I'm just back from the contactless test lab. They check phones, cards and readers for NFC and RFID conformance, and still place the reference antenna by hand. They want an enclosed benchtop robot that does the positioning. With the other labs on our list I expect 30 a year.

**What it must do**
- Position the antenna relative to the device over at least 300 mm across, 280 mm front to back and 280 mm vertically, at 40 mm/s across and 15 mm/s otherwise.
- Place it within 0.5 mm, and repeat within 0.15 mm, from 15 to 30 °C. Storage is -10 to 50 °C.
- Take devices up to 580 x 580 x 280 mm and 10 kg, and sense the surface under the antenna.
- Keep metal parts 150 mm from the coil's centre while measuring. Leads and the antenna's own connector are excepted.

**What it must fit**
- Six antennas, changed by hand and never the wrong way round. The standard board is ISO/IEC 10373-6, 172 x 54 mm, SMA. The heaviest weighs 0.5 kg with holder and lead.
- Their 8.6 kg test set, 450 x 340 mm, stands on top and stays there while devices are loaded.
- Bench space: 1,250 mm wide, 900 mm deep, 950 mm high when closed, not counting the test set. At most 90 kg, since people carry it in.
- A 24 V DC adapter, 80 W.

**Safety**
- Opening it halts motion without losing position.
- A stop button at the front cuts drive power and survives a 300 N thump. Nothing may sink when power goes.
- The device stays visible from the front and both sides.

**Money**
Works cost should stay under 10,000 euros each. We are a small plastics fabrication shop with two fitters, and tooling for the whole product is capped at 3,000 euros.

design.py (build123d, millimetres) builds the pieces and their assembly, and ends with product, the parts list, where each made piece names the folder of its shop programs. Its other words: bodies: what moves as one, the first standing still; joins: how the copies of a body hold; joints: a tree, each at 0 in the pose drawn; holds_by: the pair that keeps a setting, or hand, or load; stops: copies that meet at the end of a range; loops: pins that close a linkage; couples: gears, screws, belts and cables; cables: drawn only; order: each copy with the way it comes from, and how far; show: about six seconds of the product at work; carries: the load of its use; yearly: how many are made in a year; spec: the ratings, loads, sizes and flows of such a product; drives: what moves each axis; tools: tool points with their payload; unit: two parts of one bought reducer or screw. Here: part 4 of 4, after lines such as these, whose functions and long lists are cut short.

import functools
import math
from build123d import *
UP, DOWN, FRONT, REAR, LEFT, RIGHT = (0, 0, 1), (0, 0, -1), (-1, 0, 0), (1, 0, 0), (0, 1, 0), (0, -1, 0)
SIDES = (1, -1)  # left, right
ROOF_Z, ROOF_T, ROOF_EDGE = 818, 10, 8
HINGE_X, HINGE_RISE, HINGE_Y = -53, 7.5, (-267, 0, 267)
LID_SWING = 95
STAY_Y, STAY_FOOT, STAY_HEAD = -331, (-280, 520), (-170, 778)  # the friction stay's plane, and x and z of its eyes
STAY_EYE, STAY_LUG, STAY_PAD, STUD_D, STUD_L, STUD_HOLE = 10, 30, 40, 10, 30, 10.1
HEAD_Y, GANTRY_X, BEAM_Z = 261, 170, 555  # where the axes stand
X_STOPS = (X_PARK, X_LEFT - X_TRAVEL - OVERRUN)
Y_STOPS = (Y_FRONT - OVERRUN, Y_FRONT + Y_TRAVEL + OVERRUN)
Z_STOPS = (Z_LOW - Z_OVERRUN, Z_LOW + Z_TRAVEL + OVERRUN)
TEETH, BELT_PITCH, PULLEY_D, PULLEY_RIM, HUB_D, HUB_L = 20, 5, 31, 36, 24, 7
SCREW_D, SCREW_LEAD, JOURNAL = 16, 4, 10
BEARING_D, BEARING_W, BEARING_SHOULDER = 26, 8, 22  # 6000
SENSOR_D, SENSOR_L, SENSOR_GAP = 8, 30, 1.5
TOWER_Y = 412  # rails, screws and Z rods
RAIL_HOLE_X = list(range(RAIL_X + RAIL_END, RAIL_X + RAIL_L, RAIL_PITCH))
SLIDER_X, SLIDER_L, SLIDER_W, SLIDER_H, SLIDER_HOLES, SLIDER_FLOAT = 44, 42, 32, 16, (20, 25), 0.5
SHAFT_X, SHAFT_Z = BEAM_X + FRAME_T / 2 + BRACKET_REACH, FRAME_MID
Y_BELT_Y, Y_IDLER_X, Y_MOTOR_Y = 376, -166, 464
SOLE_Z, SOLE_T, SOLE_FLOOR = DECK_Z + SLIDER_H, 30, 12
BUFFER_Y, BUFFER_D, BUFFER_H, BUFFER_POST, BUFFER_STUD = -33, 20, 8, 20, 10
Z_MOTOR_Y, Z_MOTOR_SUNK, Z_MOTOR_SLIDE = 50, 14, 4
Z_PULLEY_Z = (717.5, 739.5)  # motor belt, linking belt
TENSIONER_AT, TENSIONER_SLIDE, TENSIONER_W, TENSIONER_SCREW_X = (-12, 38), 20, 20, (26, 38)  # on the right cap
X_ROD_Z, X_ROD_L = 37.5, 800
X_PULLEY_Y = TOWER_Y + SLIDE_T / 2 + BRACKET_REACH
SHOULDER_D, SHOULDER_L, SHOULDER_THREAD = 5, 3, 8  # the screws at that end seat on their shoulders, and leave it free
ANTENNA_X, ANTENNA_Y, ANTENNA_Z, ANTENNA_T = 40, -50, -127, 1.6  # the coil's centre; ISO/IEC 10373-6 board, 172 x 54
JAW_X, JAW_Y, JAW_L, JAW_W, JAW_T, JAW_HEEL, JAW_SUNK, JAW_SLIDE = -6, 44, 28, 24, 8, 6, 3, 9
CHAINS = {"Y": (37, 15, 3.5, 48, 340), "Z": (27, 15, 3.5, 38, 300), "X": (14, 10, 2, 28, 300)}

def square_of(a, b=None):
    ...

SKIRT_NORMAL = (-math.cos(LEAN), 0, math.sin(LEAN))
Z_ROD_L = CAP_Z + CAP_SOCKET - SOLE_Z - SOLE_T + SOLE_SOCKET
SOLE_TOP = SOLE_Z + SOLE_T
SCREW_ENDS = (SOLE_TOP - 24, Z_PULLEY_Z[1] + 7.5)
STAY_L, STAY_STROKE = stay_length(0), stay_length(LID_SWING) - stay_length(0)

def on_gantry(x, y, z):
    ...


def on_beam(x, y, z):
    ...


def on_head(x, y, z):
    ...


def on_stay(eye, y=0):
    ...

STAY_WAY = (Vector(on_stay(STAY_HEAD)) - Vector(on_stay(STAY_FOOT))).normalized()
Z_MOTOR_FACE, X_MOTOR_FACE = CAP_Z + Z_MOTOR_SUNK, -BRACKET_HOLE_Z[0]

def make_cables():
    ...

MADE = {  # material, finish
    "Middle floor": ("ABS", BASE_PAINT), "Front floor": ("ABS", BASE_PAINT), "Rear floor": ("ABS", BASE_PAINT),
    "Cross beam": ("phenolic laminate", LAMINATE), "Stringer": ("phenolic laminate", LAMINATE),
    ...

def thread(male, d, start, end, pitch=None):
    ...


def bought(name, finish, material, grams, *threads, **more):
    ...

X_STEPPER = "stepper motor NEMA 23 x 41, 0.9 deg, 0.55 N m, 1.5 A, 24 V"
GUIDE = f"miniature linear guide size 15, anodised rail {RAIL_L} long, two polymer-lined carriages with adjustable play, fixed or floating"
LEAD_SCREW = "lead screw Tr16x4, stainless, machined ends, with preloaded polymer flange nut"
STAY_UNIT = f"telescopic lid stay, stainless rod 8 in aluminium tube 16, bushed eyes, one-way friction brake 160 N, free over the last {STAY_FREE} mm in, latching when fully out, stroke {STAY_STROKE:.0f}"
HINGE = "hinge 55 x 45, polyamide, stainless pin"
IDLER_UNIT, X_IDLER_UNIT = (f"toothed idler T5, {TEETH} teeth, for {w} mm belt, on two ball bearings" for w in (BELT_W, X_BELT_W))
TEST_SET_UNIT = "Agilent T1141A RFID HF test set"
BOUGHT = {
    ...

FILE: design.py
    "X motor": bought(X_STEPPER, "black paint", "mild steel S235", 350), "X rotor": bought(X_STEPPER, "steel", "steel C45", 110),
    "Y idler": bought(IDLER_UNIT, "aluminium", "aluminium 6061-T6", 26), "Y idler hub": bought(IDLER_UNIT, "steel", "steel C45", 9),
    "Z idler": bought(IDLER_UNIT, "aluminium", "aluminium 6061-T6", 26), "Z idler hub": bought(IDLER_UNIT, "steel", "steel C45", 9),
    "X idler": bought(X_IDLER_UNIT, "aluminium", "aluminium 6061-T6", 34), "X idler hub": bought(X_IDLER_UNIT, "steel", "steel C45", 12),
    "Y belt": bought("timing belt T5 x 10, polyurethane with aramid cords, 970 long", "#e4e6e2 plastic", "TPU", 21),
    "X belt": bought("timing belt T5 x 16, polyurethane with aramid cords, 1955 long", "#e4e6e2 plastic", "TPU", 66),
    "Z motor belt": bought("timing belt T5-200 x 10, endless", "#55585a plastic", "TPU", 5), "Linking belt": bought("timing belt T5-1750 x 10, endless", "#55585a plastic", "TPU", 38),
    "Rail": bought(GUIDE, "#3c3834 paint", "aluminium 6061-T6", 160),
    **{name: bought(GUIDE, "black plastic", "zinc", 45, *[thread(False, 3, (x, y, SLIDER_H), (x, y, SLIDER_H - 5.5)) for x, y in square_of(*SLIDER_HOLES)]) for name in ("Slider", "Floating slider")},
    "Y pad": {"bought": "FOOT 8x3"}, "Pad": {"bought": "FOOT 10x3"},
    "Limit switch": bought("optical proximity switch M8x1, 5 mm with background suppression, NPN, normally closed, 24 V", "#e0a020 plastic", "PBT-GF30", 8, thread(True, 8, (0, 0, 0), (0, 0, 4 - SENSOR_L))),
    "Lead screw": bought(LEAD_SCREW, "stainless steel", "stainless steel 303", 650, thread(True, 10, (0, 0, SCREW_ENDS[0]), (0, 0, SOLE_TOP - BEARING_W))),
    "Lead nut": bought(LEAD_SCREW, "#e2d59a plastic", "acetal (POM)", 12),
    "Shim": bought("shim ring DIN 988 10 x 14 x 1", "steel", "mild steel S235", 0.6),
    "Buffer": bought("rubber buffer 20 x 8, 70 Shore A, on a steel plate with stud M6", "black rubber", "rubber NR", 8, thread(True, 6, (0, 0, 0), (0, 0, -BUFFER_STUD))),
    "Buffer post": bought("hexagon spacer M6 x 20, male and female", "zinc steel", "free-cutting steel 11SMnPb30", 13,
                          thread(True, 6, (0, 0, 0), (0, 0, -BUFFER_STUD)), thread(False, 6, (0, 0, BUFFER_POST), (0, 0, BUFFER_POST - BUFFER_STUD - 3))),
    "Z rod": bought(f"ground glass-fibre rod 16 h9 x {Z_ROD_L:g}", "#2a2226 plastic", "glass-fibre epoxy", 200),
    "Beam rod": bought(f"ground glass-fibre rod 16 h9 x {X_ROD_L:g}", "#2a2226 plastic", "glass-fibre epoxy", 300),
    "Shoulder screw": bought(f"socket shoulder screw {SHOULDER_D} x {SHOULDER_L}, M4 x {SHOULDER_THREAD}, with locking patch", "stainless steel", "stainless steel 303", 3,
                             thread(True, 4, (0, 0, 0), (0, 0, -SHOULDER_THREAD))),
    "Bush": bought("slit polymer bearing liner 16 x 18 x 25 with snap bead", "#e2d59a plastic", "acetal (POM)", 1.9, flexible=True),
    **{f"{axis} chain end": bought(f"end bracket with strain relief, sold with its polyamide energy chain {wide} x {high}, R{radius}, {length} long", "black plastic", "PA6-GF30", wide // 5)
       for axis, (wide, high, _, radius, length) in CHAINS.items()},
    "Distance sensor": bought("laser distance sensor 120 to 280 mm with pointer, 0 to 10 V, 24 V 40 mA", "black plastic", "PBT-GF30", 35),
    "Antenna": bought("reference antenna board ISO/IEC 10373-6, 172 x 54, SMA", "#2f8a48 plastic", "FR4", 32),
    "Thumb screw": bought("knurled thumb screw M4x25, polyamide", "white plastic", "PA6", 2, thread(True, 4, (0, 0, 0), (0, 0, -25))),
    "Roof leaf": bought(HINGE, "black plastic", "PA6-GF30", 12), "Lid leaf": bought(HINGE, "black plastic", "PA6-GF30", 11), "Hinge pin": bought(HINGE, "stainless steel", "stainless steel 304", 7),
    "Stay tube": bought(STAY_UNIT, "black paint", "aluminium 6061-T6", 62), "Stay rod": bought(STAY_UNIT, "stainless steel", "stainless steel 304", 112),
    "Stay bush": bought(STAY_UNIT, "black plastic", "acetal (POM)", 0.4),
    "Stay stud": bought("shoulder screw ISO 7379 10 x 30, M8", "stainless steel", "stainless steel 304", 33, thread(True, 8, (0, 0, -STUD_L), (0, 0, -STUD_L - 13), 1.25)),
    "Test set": bought(TEST_SET_UNIT, "#d2d3cc paint", "aluminium 5052-H32", 8330, prop=True), "Test set grille": bought(TEST_SET_UNIT, "#d2d3cc paint", "aluminium 5052-H32", 90, prop=True),
    "Test set fan": bought(TEST_SET_UNIT, "black plastic", "PBT-GF30", 88, prop=True), "Test set screw": bought(TEST_SET_UNIT, "steel", "mild steel S235", 0.1, prop=True),
}


def n(name, first=1, last=None):
    """The names of copies first to last."""
    return [f"{name}-{k}" for k in range(first, (last or first) + 1)]


def each(*names):
    return [f"{name}-1" for name in names]


def put(names, way=UP, travel=60, **more):
    return {"put": names, "from": list(way), "travel": travel, **more}


def sides(name, count, out, first=1, travel=40):
    """Steps for count copies on the left, which come from out, and as many on the right, which come from its mirror."""
    return [put(n(name, first + k * count, first + (k + 1) * count - 1), (out[0], s * out[1], out[2]), travel) for k, s in enumerate(SIDES)]


def group(name, *steps):
    return {"group": name, "steps": list(steps)}


def bearing(k):
    return n("Inner ring", k) + n("Outer ring", k)


def wound(names):
    return {"put": names, "in_place": "threaded"}  # an open belt is threaded into its slack clamp, an endless one slipped onto a pulley's open side; then it is tensioned


def tower_foot(k, sole):
    pair = (2 * k - 1, 2 * k)
    return group(f"tower foot {k}", {"put": each(sole)}, put(n("Belt hanger", k), DOWN), put(n("Hanger washer", *pair)), put(n("Hanger screw", *pair)),
                 put(n("Belt grip", k), DOWN), put(n("Grip screw", *pair), UP, 100), put(bearing(k + 2)), put(n("Bearing cover", k)), put(n("Cover screw", 3 * k - 2, 3 * k)),
                 put(n("Lead screw", k) + n("Lead nut", k)), put(n("Shim", k), DOWN), put(n("Lock nut", k), DOWN), put(n("Buffer post", k)), put(n("Buffer", k)))


def chain_end(axis, k, way=UP, travel=40):
    """k: 1 the fixed end, 2 the moving one."""
    last = 4 * list(CHAINS).index(axis) + 2 * k
    return put(n(f"{axis} chain end", k), way, travel), put(n("Chain screw", last - 1, last), way, travel)


def x_stop(k, outward, inward):
    return group(f"stop {k}", {"put": n("Stop block", k)}, put(n("Pad", k + 2), inward), put(n("Limit switch", k + 3), outward), put(n("Switch nut", k + 3), outward))


def spindle(name, on, point, axis):
    return {"name": name, "type": "hinge", "on": on, "moves": name, "at": list(point), "axis": list(axis)}


X_RANGE, Y_RANGE, Z_RANGE = [HEAD_Y - y for y in X_STOPS], [x - GANTRY_X for x in Y_STOPS], [z - BEAM_Z for z in Z_STOPS]
BELT_RATIO = 360 / (TEETH * BELT_PITCH)  # degrees a millimetre
SCREW_RATIO = 360 / SCREW_LEAD
TEST_SET_COPIES = each("Test set", "Test set fan") + n("Test set grille", 1, 2) + n("Test set screw", 1, 4)

UNDER_SLIDERS = [f"Rail screw-{k + 1}" for k, x in enumerate(2 * RAIL_HOLE_X) if abs(abs(x - GANTRY_X) - SLIDER_X) < SLIDER_L / 2 + 3]

ORDER = [
    {"put": each("Middle floor")}, put(n("Cross beam", 1, 2)), put(n("Stringer", 1, 4), UP, 110), put(each("Front floor", "Rear floor"), DOWN, 25),
    put(n("Floor screw", 1, 16), DOWN, 30), put(n("Foot", 1, 8), DOWN, 35),
    group("cross shaft", {"put": each("Cross shaft")}, *sides("Shaft end", 1, LEFT), put(n("Shaft pin", 1, 2))),
    put(["@cross shaft"], LEFT, 900), *sides("Y pulley", 1, LEFT, travel=90), put(n("Set screw", 1, 2)),
    group("left housing", {"put": n("Bearing housing", 1)}, put(bearing(1), RIGHT)), put(["@left housing"], LEFT, 50),
    group("right housing", {"put": n("Bearing housing", 2)}, put(bearing(2), LEFT)), put(["@right housing"], RIGHT, 50), *sides("Housing screw", 3, LEFT),
    put(each("Coupling"), LEFT), put(n("Set screw", 3)), put(n("Motor bracket", 1), REAR, 80), put(n("Bracket screw", 1, 4), REAR),
    put(each("Y motor", "Y rotor"), LEFT), put(n("Motor screw", 1, 4), LEFT, 70), put(n("Motor nut", 1, 4), RIGHT, 12), put(n("Set screw", 4)),
    put(n("Idler spacer", 1, 2)), put(n("Y idler", 1) + n("Y idler hub", 1)), put(n("Y idler", 2) + n("Y idler hub", 2)),
    *sides("Y axle", 1, RIGHT, travel=70), *sides("Axle washer", 1, LEFT), *sides("Axle nut", 1, LEFT),
    group("tray", {"put": each("Tray")}, put(n("Standoff", 1, 18), DOWN, 15), put(each("Controller") + n("Driver", 1, 3)), put(n("Board screw", 1, 18))),
    put(["@tray"], LEFT, 140), put(n("Tray screw", 1, 4)),
    group("front", {"put": each("Front skirt")}, put(each("Stop disc", "Control panel"), SKIRT_NORMAL),
          put(each("Stop button", "Power button", "Green lamp", "White lamp", "Blue lamp"), SKIRT_NORMAL), put(each("Stop nut") + n("Panel nut", 1, 4), [-v for v in SKIRT_NORMAL], 35),
          put(n("Skirt rib", 1, 4), REAR)),
    put(each("Rear skirt"), REAR, 120), put(n("Panel screw", 9, 12), REAR),
    put(each("Ledge")), put(n("Ledge screw", 1, 6)), put(["@front"], FRONT, 220), put(n("Skirt screw", 1, 4)), *chain_end("Y", 1),
    put(n("Bed dowel", 1, 4)), put(each("Left rail bed", "Right rail bed")), put(n("Bed screw", 1, 6)), put(n("Limit switch", 1, 2)), put(n("Switch nut", 1, 2)), put(n("Y pad", 1, 4) + n("Rail pin", 1, 4)),
    put(n("Rail", 1) + n("Slider", 1, 2)), put(n("Rail", 2) + n("Floating slider", 1, 2)), put([c for c in n("Rail screw", 1, 2 * len(RAIL_HOLE_X)) if c not in UNDER_SLIDERS]),
    put(UNDER_SLIDERS, aside={f"{name}-{k + 1}": [s * SLIDER_L, 0, 0] for name in ("Slider", "Floating slider") for k, s in enumerate(SIDES)}),
    put(n("Side cleat", 1, 4) + n("Front cleat", 1, 2) + each("Door sensor")), put(n("Cleat screw", 1, 12) + n("Door screw", 1, 2)),
    tower_foot(1, "Left sole"), tower_foot(2, "Right sole"),
    group("carriage", {"put": each("Carriage")}, *sides("Bush", 2, LEFT, 9)),
    *[group(f"slide {k}", {"put": n("Z slide", k)}, put(n("Bush", 4 * k - 3, 4 * k - 2)), put(n("Bush", 4 * k - 1, 4 * k), DOWN)) for k in (1, 2)],
    group("beam", {"put": ["@carriage"]}, put(n("Beam rod", 1, 2), RIGHT, 250), put(["@slide 1"], LEFT), put(["@slide 2"], RIGHT), put(n("Rod screw", 1, 2), REAR), put(n("Rod screw", 3, 4), FRONT),
          put(n("Motor bracket", 2), LEFT), put(each("Idler bracket"), RIGHT), *sides("Bracket screw", 4, LEFT, 5),
          put(each("X motor", "X rotor"), DOWN), put(n("Motor screw", 5, 8), DOWN), put(n("Motor nut", 5, 8), UP, 12), put(each("X pulley")), put(n("Set screw", 9), REAR),
          put(n("Idler spacer", 3)), put(each("X idler", "X idler hub")), put(each("X axle"), UP, 70), put(n("Axle washer", 3), DOWN), put(n("Axle nut", 3), DOWN),
          wound(each("X belt")), put(each("Belt clamp"), FRONT), put(n("Clamp screw", 1, 4), FRONT), *chain_end("X", 2),
          put(each("Trough"), FRONT), put(n("Trough screw", 1, 2) + n("Shoulder screw", 1, 2)), *chain_end("X", 1), put(n("Chain nut", 1, 2), DOWN, 15), put(each("Loom post"), FRONT), *chain_end("Z", 2, LEFT),
          x_stop(1, LEFT, RIGHT), put(["@stop 1"]), x_stop(2, RIGHT, LEFT), put(["@stop 2"]),
          group("head bottom", {"put": each("Head bottom")}, put(each("Dowel", "Large dowel"), DOWN)),
          group("head top", {"put": each("Head top")}, put(each("Distance sensor"), DOWN), put(n("Laser screw", 1, 2), DOWN)),
          put(["@head bottom"], DOWN), put(n("Head screw", 3, 4), DOWN),
          {"put": each("Front cover"), "path": [[0, 0, 3.2], [-170, 0, 0]]}, {"put": each("Rear cover"), "path": [[0, 0, 3.2], [90, 0, 0]]}, put(["@head top"]), put(n("Head screw", 1, 2))),
    group("lift", {"put": ["@beam"]}, put(["@tower foot 1"], DOWN, 340), put(n("Nut screw", 1, 2), DOWN), put(["@tower foot 2"], DOWN, 340), put(n("Nut screw", 3, 4), DOWN),
          put(bearing(5), UP, 70), put(bearing(6), UP, 70)),  # a sleeve presses on the inner ring, while the screw's lower end stands on an anvil in the sole's bore
    put(["@lift"], UP, 100), put(n("Slider screw", 1, 16)), wound(n("Y belt", 1, 2)),
    {"put": each("Deck"), "path": [[0, 0, 60], [-750, 0, 0]]}, put(n("Deck screw", 1, 6)), put(n("Platform pin", 1, 2)), put(n("Z rod", 1, 4), UP, 480),
    group("left cap", {"put": each("Left cap")}, put(each("Motor", "Rotor"), DOWN), put(n("Z motor screw", 1, 4), DOWN, 70), put(n("Slot washer", 1, 4)), put(n("Motor nut", 9, 12)),
          put(n("Pad", 1), DOWN), put(n("Limit switch", 3)), put(n("Switch nut", 3))),
    put(["@left cap"], UP, 130), group("right cap", {"put": each("Right cap")}, put(n("Pad", 2), DOWN)), put(["@right cap"], UP, 80),
    group("left web", {"put": n("Web", 1)}, put(n("Chain plate", 1, 2), FRONT), put(n("Plate screw", 1, 4), REAR), *chain_end("Y", 2), *chain_end("Z", 1, RIGHT)),
    *sides("Upright", 1, LEFT), *sides("Upright screw", 4, LEFT), put(["@left web"], FRONT), put(n("Web", 2), FRONT), put(each("Top tie")), put(n("Web screw", 1, 12) + n("Spine screw", 1, 8), FRONT),
    put(each("Z motor pulley") + n("Z pulley", 1)), wound(each("Z motor belt")), put(each("Linking pulley") + n("Z pulley", 2)), put(n("Set screw", 5, 8), REAR),
    put(each("Tensioner")), put(n("Idler spacer", 4) + n("Slot washer", 5, 6)), put(n("Tensioner screw", 1, 2)), put(each("Z idler", "Z idler hub")), put(each("Z axle")),
    wound(each("Linking belt")),
    put(n("Clamp jaw", 1, 2), DOWN), put(n("Thumb screw", 1, 2), DOWN),
    group("antenna", {"put": each("Antenna bracket")}, put(each("Antenna"), DOWN), put(n("Antenna screw", 1, 4), DOWN)),
    put(["@antenna"], DOWN, aside={f"Clamp jaw-{k + 1}": [0, s * JAW_SLIDE, 0] for k, s in enumerate(SIDES)}),
    group("platform", {"put": each("Platform")}, put(each("Handle")), put(n("Handle screw", 1, 2), DOWN)), put(["@platform"], UP, 30),
    group("sockets", {"put": each("Socket panel")}, put(each("Supply jack", "BNC socket"), LEFT), put(each("Jack nut", "BNC nut", "USB socket"), RIGHT), put(n("USB screw", 1, 2), LEFT)),
    put(["@sockets"], LEFT), put(each("Side panel"), RIGHT), *sides("Panel screw", 4, LEFT),
    group("lid", {"put": each("Lid skin")}, put(each("Lid rail"), DOWN), put(n("Lid rib", 1, 2) + n("Lid cheek", 1, 2) + each("Stay rib"), DOWN, 700),
          put(each("Lid glazing"), (-1, 0, 1)), put(n("Lid strap", 1, 2) + each("Door magnet"), REAR),
          put(each("Stay tube", "Stay rod") + n("Stay bush", 1, 2), RIGHT), put(n("Stay stud", 2), RIGHT), put(n("Stay washer", 2), LEFT, 25), put(n("Stay nut", 2), LEFT, 25)),
    group("hood", {"put": each("Roof")}, put(each("Roof rail", "Inner wall", "Stay wall"), DOWN), put(each("Left shell"), DOWN, 700), put(each("Right shell"), DOWN, 700), put(each("Rear panel"), REAR),
          put(each("Rear pane"), FRONT), put(each("Stay pad"), LEFT), *sides("Side pane", 2, RIGHT), put(["@lid"], FRONT, 320),
          *[put(n("Roof leaf", k) + n("Lid leaf", k) + n("Hinge pin", k)) for k in (1, 2, 3)], put(n("Hinge screw", 1, 12)),
          *[{"put": each(name), "path": [[0, y, 0], [0, 0, -300]]} for name, y in (("Stay stud", 50), ("Stay washer", -20), ("Stay nut", -20))]),
    put(["@hood"], UP, 680), *sides("Hood screw", 2, LEFT), put(n("Hood screw", 5, 6), FRONT),
    put(TEST_SET_COPIES),
]

product = {
    "name": "Automatic positioning robot",
    "yearly": 30,
    "pieces": {**{name: {"folder": name.lower().replace(" ", "_"), "material": material, "finish": finish} for name, (material, finish) in MADE.items()}, **BOUGHT},
    "bodies": {
        "frame": each("Middle floor"),
        "gantry": each("Left sole", "Right sole", "Left cap", "Right cap", "Top tie", "Z motor belt", "Linking belt", "Motor", "Z chain end") + n("Slider", 1, 2) + n("Floating slider", 1, 2) + n("Slider screw", 1, 16)
        + n("Belt hanger", 1, 2) + n("Belt grip", 1, 2) + n("Hanger screw", 1, 4) + n("Hanger washer", 1, 4) + n("Grip screw", 1, 4) + n("Bearing cover", 1, 2) + n("Cover screw", 1, 6) + n("Outer ring", 3, 6)
        + n("Buffer", 1, 2) + n("Buffer post", 1, 2) + n("Z rod", 1, 4) + n("Pad", 1, 2) + n("Limit switch", 3) + n("Upright", 1, 2) + n("Upright screw", 1, 8) + n("Web", 1, 2) + n("Web screw", 1, 12)
        + n("Spine screw", 1, 8) + n("Chain plate", 1, 2) + n("Plate screw", 1, 4) + n("Y chain end", 2) + n("Chain screw", 3, 6)
        + n("Z motor screw", 1, 4) + n("Motor nut", 9, 12) + n("Slot washer", 1, 6) + n("Switch nut", 3) + each("Tensioner", "Z idler hub", "Z axle") + n("Tensioner screw", 1, 2) + n("Idler spacer", 4),
        "beam": each("Idler bracket", "X motor", "X idler hub", "X axle", "X belt", "Trough") + n("Z slide", 1, 2) + n("Bush", 1, 8) + n("Lead nut", 1, 2) + n("Nut screw", 1, 4) + n("Beam rod", 1, 2)
        + n("Rod screw", 1, 4) + n("Motor bracket", 2) + n("Bracket screw", 5, 12) + n("Motor screw", 5, 8) + n("Idler spacer", 3) + n("Axle washer", 3) + n("Axle nut", 3) + n("Trough screw", 1, 2) + n("Shoulder screw", 1, 2)
        + n("Stop block", 1, 2) + n("Pad", 3, 4) + n("Limit switch", 4, 5) + n("Switch nut", 4, 5) + n("Motor nut", 5, 8) + each("Loom post", "X chain end") + n("Z chain end", 2) + n("Chain screw", 7, 10) + n("Chain nut", 1, 2),
        "head": each("Carriage", "Belt clamp", "Head top", "Head bottom", "Front cover", "Rear cover", "Distance sensor", "Antenna bracket", "Antenna", "Dowel", "Large dowel") + n("Bush", 9, 12) + n("Clamp screw", 1, 4)
        + n("Head screw", 1, 4) + n("Laser screw", 1, 2) + n("Antenna screw", 1, 4) + n("Clamp jaw", 1, 2) + n("Thumb screw", 1, 2) + n("X chain end", 2) + n("Chain screw", 11, 12),
        "Y shaft": each("Cross shaft", "Coupling", "Y rotor") + n("Shaft end", 1, 2) + n("Shaft pin", 1, 2) + n("Y pulley", 1, 2) + n("Inner ring", 1, 2) + n("Set screw", 1, 4),
        "left Y idler": n("Y idler", 1), "right Y idler": n("Y idler", 2),
        "Z rotor": each("Rotor", "Z motor pulley") + n("Set screw", 5), "Z idler": each("Z idler"),
        "left screw": each("Lead screw", "Shim", "Lock nut", "Z pulley", "Linking pulley") + n("Inner ring", 3) + n("Inner ring", 5) + n("Set screw", 6, 7),
        "right screw": n("Lead screw", 2) + n("Shim", 2) + n("Lock nut", 2) + n("Inner ring", 4) + n("Inner ring", 6) + n("Z pulley", 2) + n("Set screw", 8),
        "X rotor": each("X rotor", "X pulley") + n("Set screw", 9), "X idler": each("X idler"),
        "lid": each("Lid skin", "Lid glazing", "Lid rail", "Door magnet", "Stay rib") + n("Stay stud", 2) + n("Stay washer", 2) + n("Stay nut", 2) + n("Lid rib", 1, 2)
        + n("Lid cheek", 1, 2) + n("Lid strap", 1, 2) + n("Lid leaf", 1, 3) + n("Hinge screw", 7, 12),
        "stay tube": each("Stay tube", "Stay bush"), "stay rod": each("Stay rod") + n("Stay bush", 2),
    },
    "joins": [  # glue is solvent cement in ABS and PVC, acrylic adhesive on the glazing and panes, epoxy on frame, shaft and pins, and their own tape on pads and magnet
        *[[a, b, "glue"] for a, b in (
            ("Roof rail-1", "Roof-1"), ("Left shell-1", "Roof-1"), ("Right shell-1", "Roof-1"), ("Rear panel-1", "Roof-1"),
            ("Inner wall-1", "Roof-1"), ("Stay wall-1", "Roof-1"), ("Inner wall-1", "Left shell-1"), ("Stay wall-1", "Right shell-1"), ("Inner wall-1", "Rear panel-1"), ("Stay wall-1", "Rear panel-1"),
            ("Rear pane-1", "Rear panel-1"), ("Side pane-1", "Left shell-1"), ("Side pane-2", "Left shell-1"), ("Side pane-3", "Right shell-1"), ("Side pane-4", "Right shell-1"), ("Lid rail-1", "Lid skin-1"), ("Lid rib-1", "Lid skin-1"), ("Lid rib-2", "Lid skin-1"),
            ("Lid glazing-1", "Lid rib-1"), ("Lid glazing-1", "Lid rib-2"), ("Lid glazing-1", "Lid rail-1"), ("Lid rib-1", "Lid rail-1"), ("Lid rib-2", "Lid rail-1"),
            ("Stay rib-1", "Lid skin-1"), ("Stay rib-1", "Lid rail-1"), ("Stay pad-1", "Stay wall-1"), ("Door magnet-1", "Lid skin-1"), ("Stop block-1", "Trough-1"), ("Stop block-2", "Trough-1"),
            ("Pad-1", "Left cap-1"), ("Pad-2", "Right cap-1"), ("Pad-3", "Stop block-1"), ("Pad-4", "Stop block-2"),
            ("Y pad-1", "Left rail bed-1"), ("Y pad-2", "Left rail bed-1"), ("Y pad-3", "Right rail bed-1"), ("Y pad-4", "Right rail bed-1"), ("Loom post-1", "Trough-1"),
            ("Platform pin-1", "Deck-1"), ("Platform pin-2", "Deck-1"), ("Dowel-1", "Head bottom-1"), ("Large dowel-1", "Head bottom-1"),
            ("Bed dowel-1", "Stringer-1"), ("Bed dowel-2", "Stringer-1"), ("Bed dowel-3", "Stringer-2"), ("Bed dowel-4", "Stringer-2"),
            ("Rail pin-1", "Left rail bed-1"), ("Rail pin-2", "Left rail bed-1"), ("Rail pin-3", "Right rail bed-1"), ("Rail pin-4", "Right rail bed-1"))],
        *[[c, host, "glue"] for copies_of, hosts in (
            (n("Stringer", 1, 4), n("Cross beam", 1, 2)), (n("Skirt rib", 1, 4), each("Front skirt")), (n("Shaft end", 1, 2) + n("Shaft pin", 1, 2), each("Cross shaft")),
            (n("Lid cheek", 1, 2), each("Lid skin", "Lid rail")), (n("Lid strap", 1, 2), each("Lid skin", "Lid glazing"))) for c in copies_of for host in hosts],
        *[[c, "Tray-1", "press"] for c in n("Standoff", 1, 18)],
        *[[c, host, "snap"] for k, host in enumerate(("Z slide-1", "Z slide-2", "Carriage-1")) for c in n("Bush", 4 * k + 1, 4 * k + 4)],
        *[[f"Outer ring-{k}", f"Bearing housing-{k}", "press"] for k in (1, 2)],
        *[[f"Inner ring-{k + 1}", host, "press"] for k, host in enumerate(("Shaft end-1", "Shaft end-2", "Lead screw-1", "Lead screw-2", "Lead screw-1", "Lead screw-2"))],
        ["Platform-1", "Deck-1", "rests"], ["Test set-1", "Roof-1", "rests"],
    ],
    "joints": [
        {"name": "Y", "type": "slide", "on": "frame", "moves": "gantry", "at": [GANTRY_X, 0, SOLE_Z], "axis": list(REAR), "range": Y_RANGE},
        {"name": "Z", "type": "slide", "on": "gantry", "moves": "beam", "at": [GANTRY_X, 0, BEAM_Z], "axis": list(UP), "range": Z_RANGE},
        {"name": "X", "type": "slide", "on": "beam", "moves": "head", "at": [GANTRY_X, HEAD_Y, BEAM_Z], "axis": list(RIGHT), "range": X_RANGE},
        spindle("Y shaft", "frame", (SHAFT_X, 0, SHAFT_Z), LEFT),
        spindle("left Y idler", "frame", (Y_IDLER_X, Y_BELT_Y, SHAFT_Z), LEFT), spindle("right Y idler", "frame", (Y_IDLER_X, -Y_BELT_Y, SHAFT_Z), LEFT),
        spindle("left screw", "gantry", on_gantry(0, TOWER_Y, SOLE_TOP), UP), spindle("right screw", "gantry", on_gantry(0, -TOWER_Y, SOLE_TOP), UP),
        spindle("Z rotor", "gantry", on_gantry(0, TOWER_Y + Z_MOTOR_Y, Z_MOTOR_FACE), UP),
        spindle("Z idler", "gantry", on_gantry(TENSIONER_AT[0], TENSIONER_AT[1] - TOWER_Y, Z_PULLEY_Z[1]), UP),
        spindle("X rotor", "beam", on_beam(0, X_PULLEY_Y, 0), UP), spindle("X idler", "beam", on_beam(0, -X_PULLEY_Y, 0), UP),
        {"name": "lid", "type": "hinge", "on": "frame", "moves": "lid", "at": [HINGE_X, 0, ROOF_Z + HINGE_RISE], "axis": list(LEFT), "range": [0, LID_SWING], "holds_by": each("Stay rod", "Stay tube")},
        spindle("stay tube", "frame", on_stay(STAY_FOOT), LEFT),
        {"name": "stay rod", "type": "slide", "on": "stay tube", "moves": "stay rod", "at": list(on_stay(STAY_HEAD)), "axis": list(STAY_WAY), "range": [0, STAY_STROKE]},
    ],
    "loops": [{"between": ["stay rod", "lid"], "at": list(on_stay(STAY_HEAD)), "axis": list(LEFT)}],
    "stops": [
        {"joint": "Y", "at": Y_RANGE[0], "between": ["Belt hanger-1", "Y pad-1"]}, {"joint": "Y", "at": Y_RANGE[1], "between": ["Belt hanger-1", "Y pad-2"]},
        {"joint": "Z", "at": Z_RANGE[0], "between": ["Z slide-1", "Buffer-1"]}, {"joint": "Z", "at": Z_RANGE[1], "between": ["Z slide-1", "Pad-1"]},
        {"joint": "X", "at": X_RANGE[0], "between": ["Belt clamp-1", "Pad-3"]}, {"joint": "X", "at": X_RANGE[1], "between": ["Belt clamp-1", "Pad-4"]},
        {"joint": "lid", "at": 0, "between": ["Lid skin-1", "Inner wall-1"]},  # it meets the wall 1 mm, or 0.1 degree, further in than flush
        {"joint": "lid", "at": LID_SWING, "between": ["Stay rod-1", "Stay tube-1"]},
    ],
    "couples": [  # the X and Y belts are open lengths that travel with their clamps; each is drawn as a closed loop on the body that carries its pulleys
        {"follows": "Y shaft", "drive": "Y", "ratio": BELT_RATIO, "between": ["Y pulley-1", "Belt grip-1"], "belt": "Y belt-1"},
        {"follows": "left Y idler", "drive": "Y shaft", "between": ["Y idler-1", "Y pulley-1"], "belt": "Y belt-1"},
        {"follows": "right Y idler", "drive": "Y shaft", "between": ["Y idler-2", "Y pulley-2"], "belt": "Y belt-2"},
        {"follows": "left screw", "drive": "Z", "ratio": -SCREW_RATIO, "between": ["Lead screw-1", "Lead nut-1"], "unit": True},
        {"follows": "right screw", "drive": "left screw", "between": ["Z pulley-2", "Linking pulley-1"], "belt": "Linking belt-1"},
        {"follows": "Z idler", "drive": "left screw", "between": ["Z idler-1", "Linking pulley-1"], "belt": "Linking belt-1"},
        {"follows": "Z rotor", "drive": "left screw", "between": ["Z motor pulley-1", "Z pulley-1"], "belt": "Z motor belt-1"},
        {"follows": "X rotor", "drive": "X", "ratio": BELT_RATIO, "between": ["X pulley-1", "Belt clamp-1"], "belt": "X belt-1"},
        {"follows": "X idler", "drive": "X rotor", "between": ["X idler-1", "X pulley-1"], "belt": "X belt-1"},
    ],
    "drives": [  # peak from the motor's holding torque, rated from its torque at full speed; the Z screws' efficiency is 25%
        {"joint": "X", "by": ["X motor-1", "X rotor-1"], "rated": 24, "peak": 34, "speed": 44},
        {"joint": "Y", "by": ["Y motor-1", "Y rotor-1"], "rated": 55, "peak": 79, "speed": 19},
        {"joint": "Z", "by": ["Motor-1", "Rotor-1"], "rated": 230, "peak": 490, "speed": 19},
    ],
    "tools": [{"on": "Antenna-1", "at": list(on_head(ANTENNA_X, ANTENNA_Y, ANTENNA_Z)), "payload_kg": 0.5}],

    # Supply rails
    #   24 V, 3.3 A: the outside adapter, through the jack, the 4 A fuse, the power button (J1, J2) and the reverse guard Q7.
    #   24 V sensors, 0.35 A: through the resettable fuse F2, for the limit switches, the distance sensor and the lamps.
    #   24 V drives, 2.7 A, since Z runs only while X and Y stand: through the force-guided relays K1 and K2 in series, and the soft start Q6. The stop button (J3, behind F3) feeds both coils, and so cuts all three drivers;
    #     the controller reads back their break contacts and this rail.
    #   5 V, 0.5 A: converter U1. It reaches the drivers' step inputs through F4 and the door sensor (J4): with the lid open no axis steps, and each holds its place.
    #   5 V logic: through Q8, for the microcontroller. With the power off, USB feeds this rail alone.
    # Motors: X (1.5 A) from Driver-1 (J14), Z (2 A) from Driver-2 (J15), Y (2 A) from Driver-3 (J16); each has a shielded lead of 4 x 0.5 mm2. Q9 switches their enable inputs.
    #   X and Y take 8 microsteps and Z 16, which gives 32, 32 and 800 steps a millimetre. Each point is approached from the same side.
    #   There is no brake, since the Z screws lock themselves, and no encoder: the axes count steps from their switches.
    # Sensors: Y limits J8 and J9, X limits J10 and J11, Z home J12, distance sensor J13. Lamps: J5 to J7. The USB socket's lead goes to the microcontroller.
    # The antenna's coaxial lead ends at the BNC socket.
    "cables": make_cables(),  # each lead of two to four cores is drawn as one cable
    "order": ORDER,
    "show": [
        {"move": {"lid": 90}, "seconds": 0.8}, {"move": {"lid": 0}, "seconds": 0.8}, {"move": {"X": 210, "Y": -120}, "seconds": 1}, {"move": {"Z": -250}, "seconds": 1},
        {"move": {"X": 370, "Y": -190}, "seconds": 1}, {"move": {"X": 50, "Y": 60}, "seconds": 1.2}, {"move": {"Z": 0}, "seconds": 1}, {"move": {"X": 0, "Y": 0}, "seconds": 0.5},
    ],
    "carries": [{"on": ["Platform-1"], "newtons": 100}],
    "spec": {"size": [800, 1100, None], "grams": 75000, "volts": 24, "watts": 80},
}
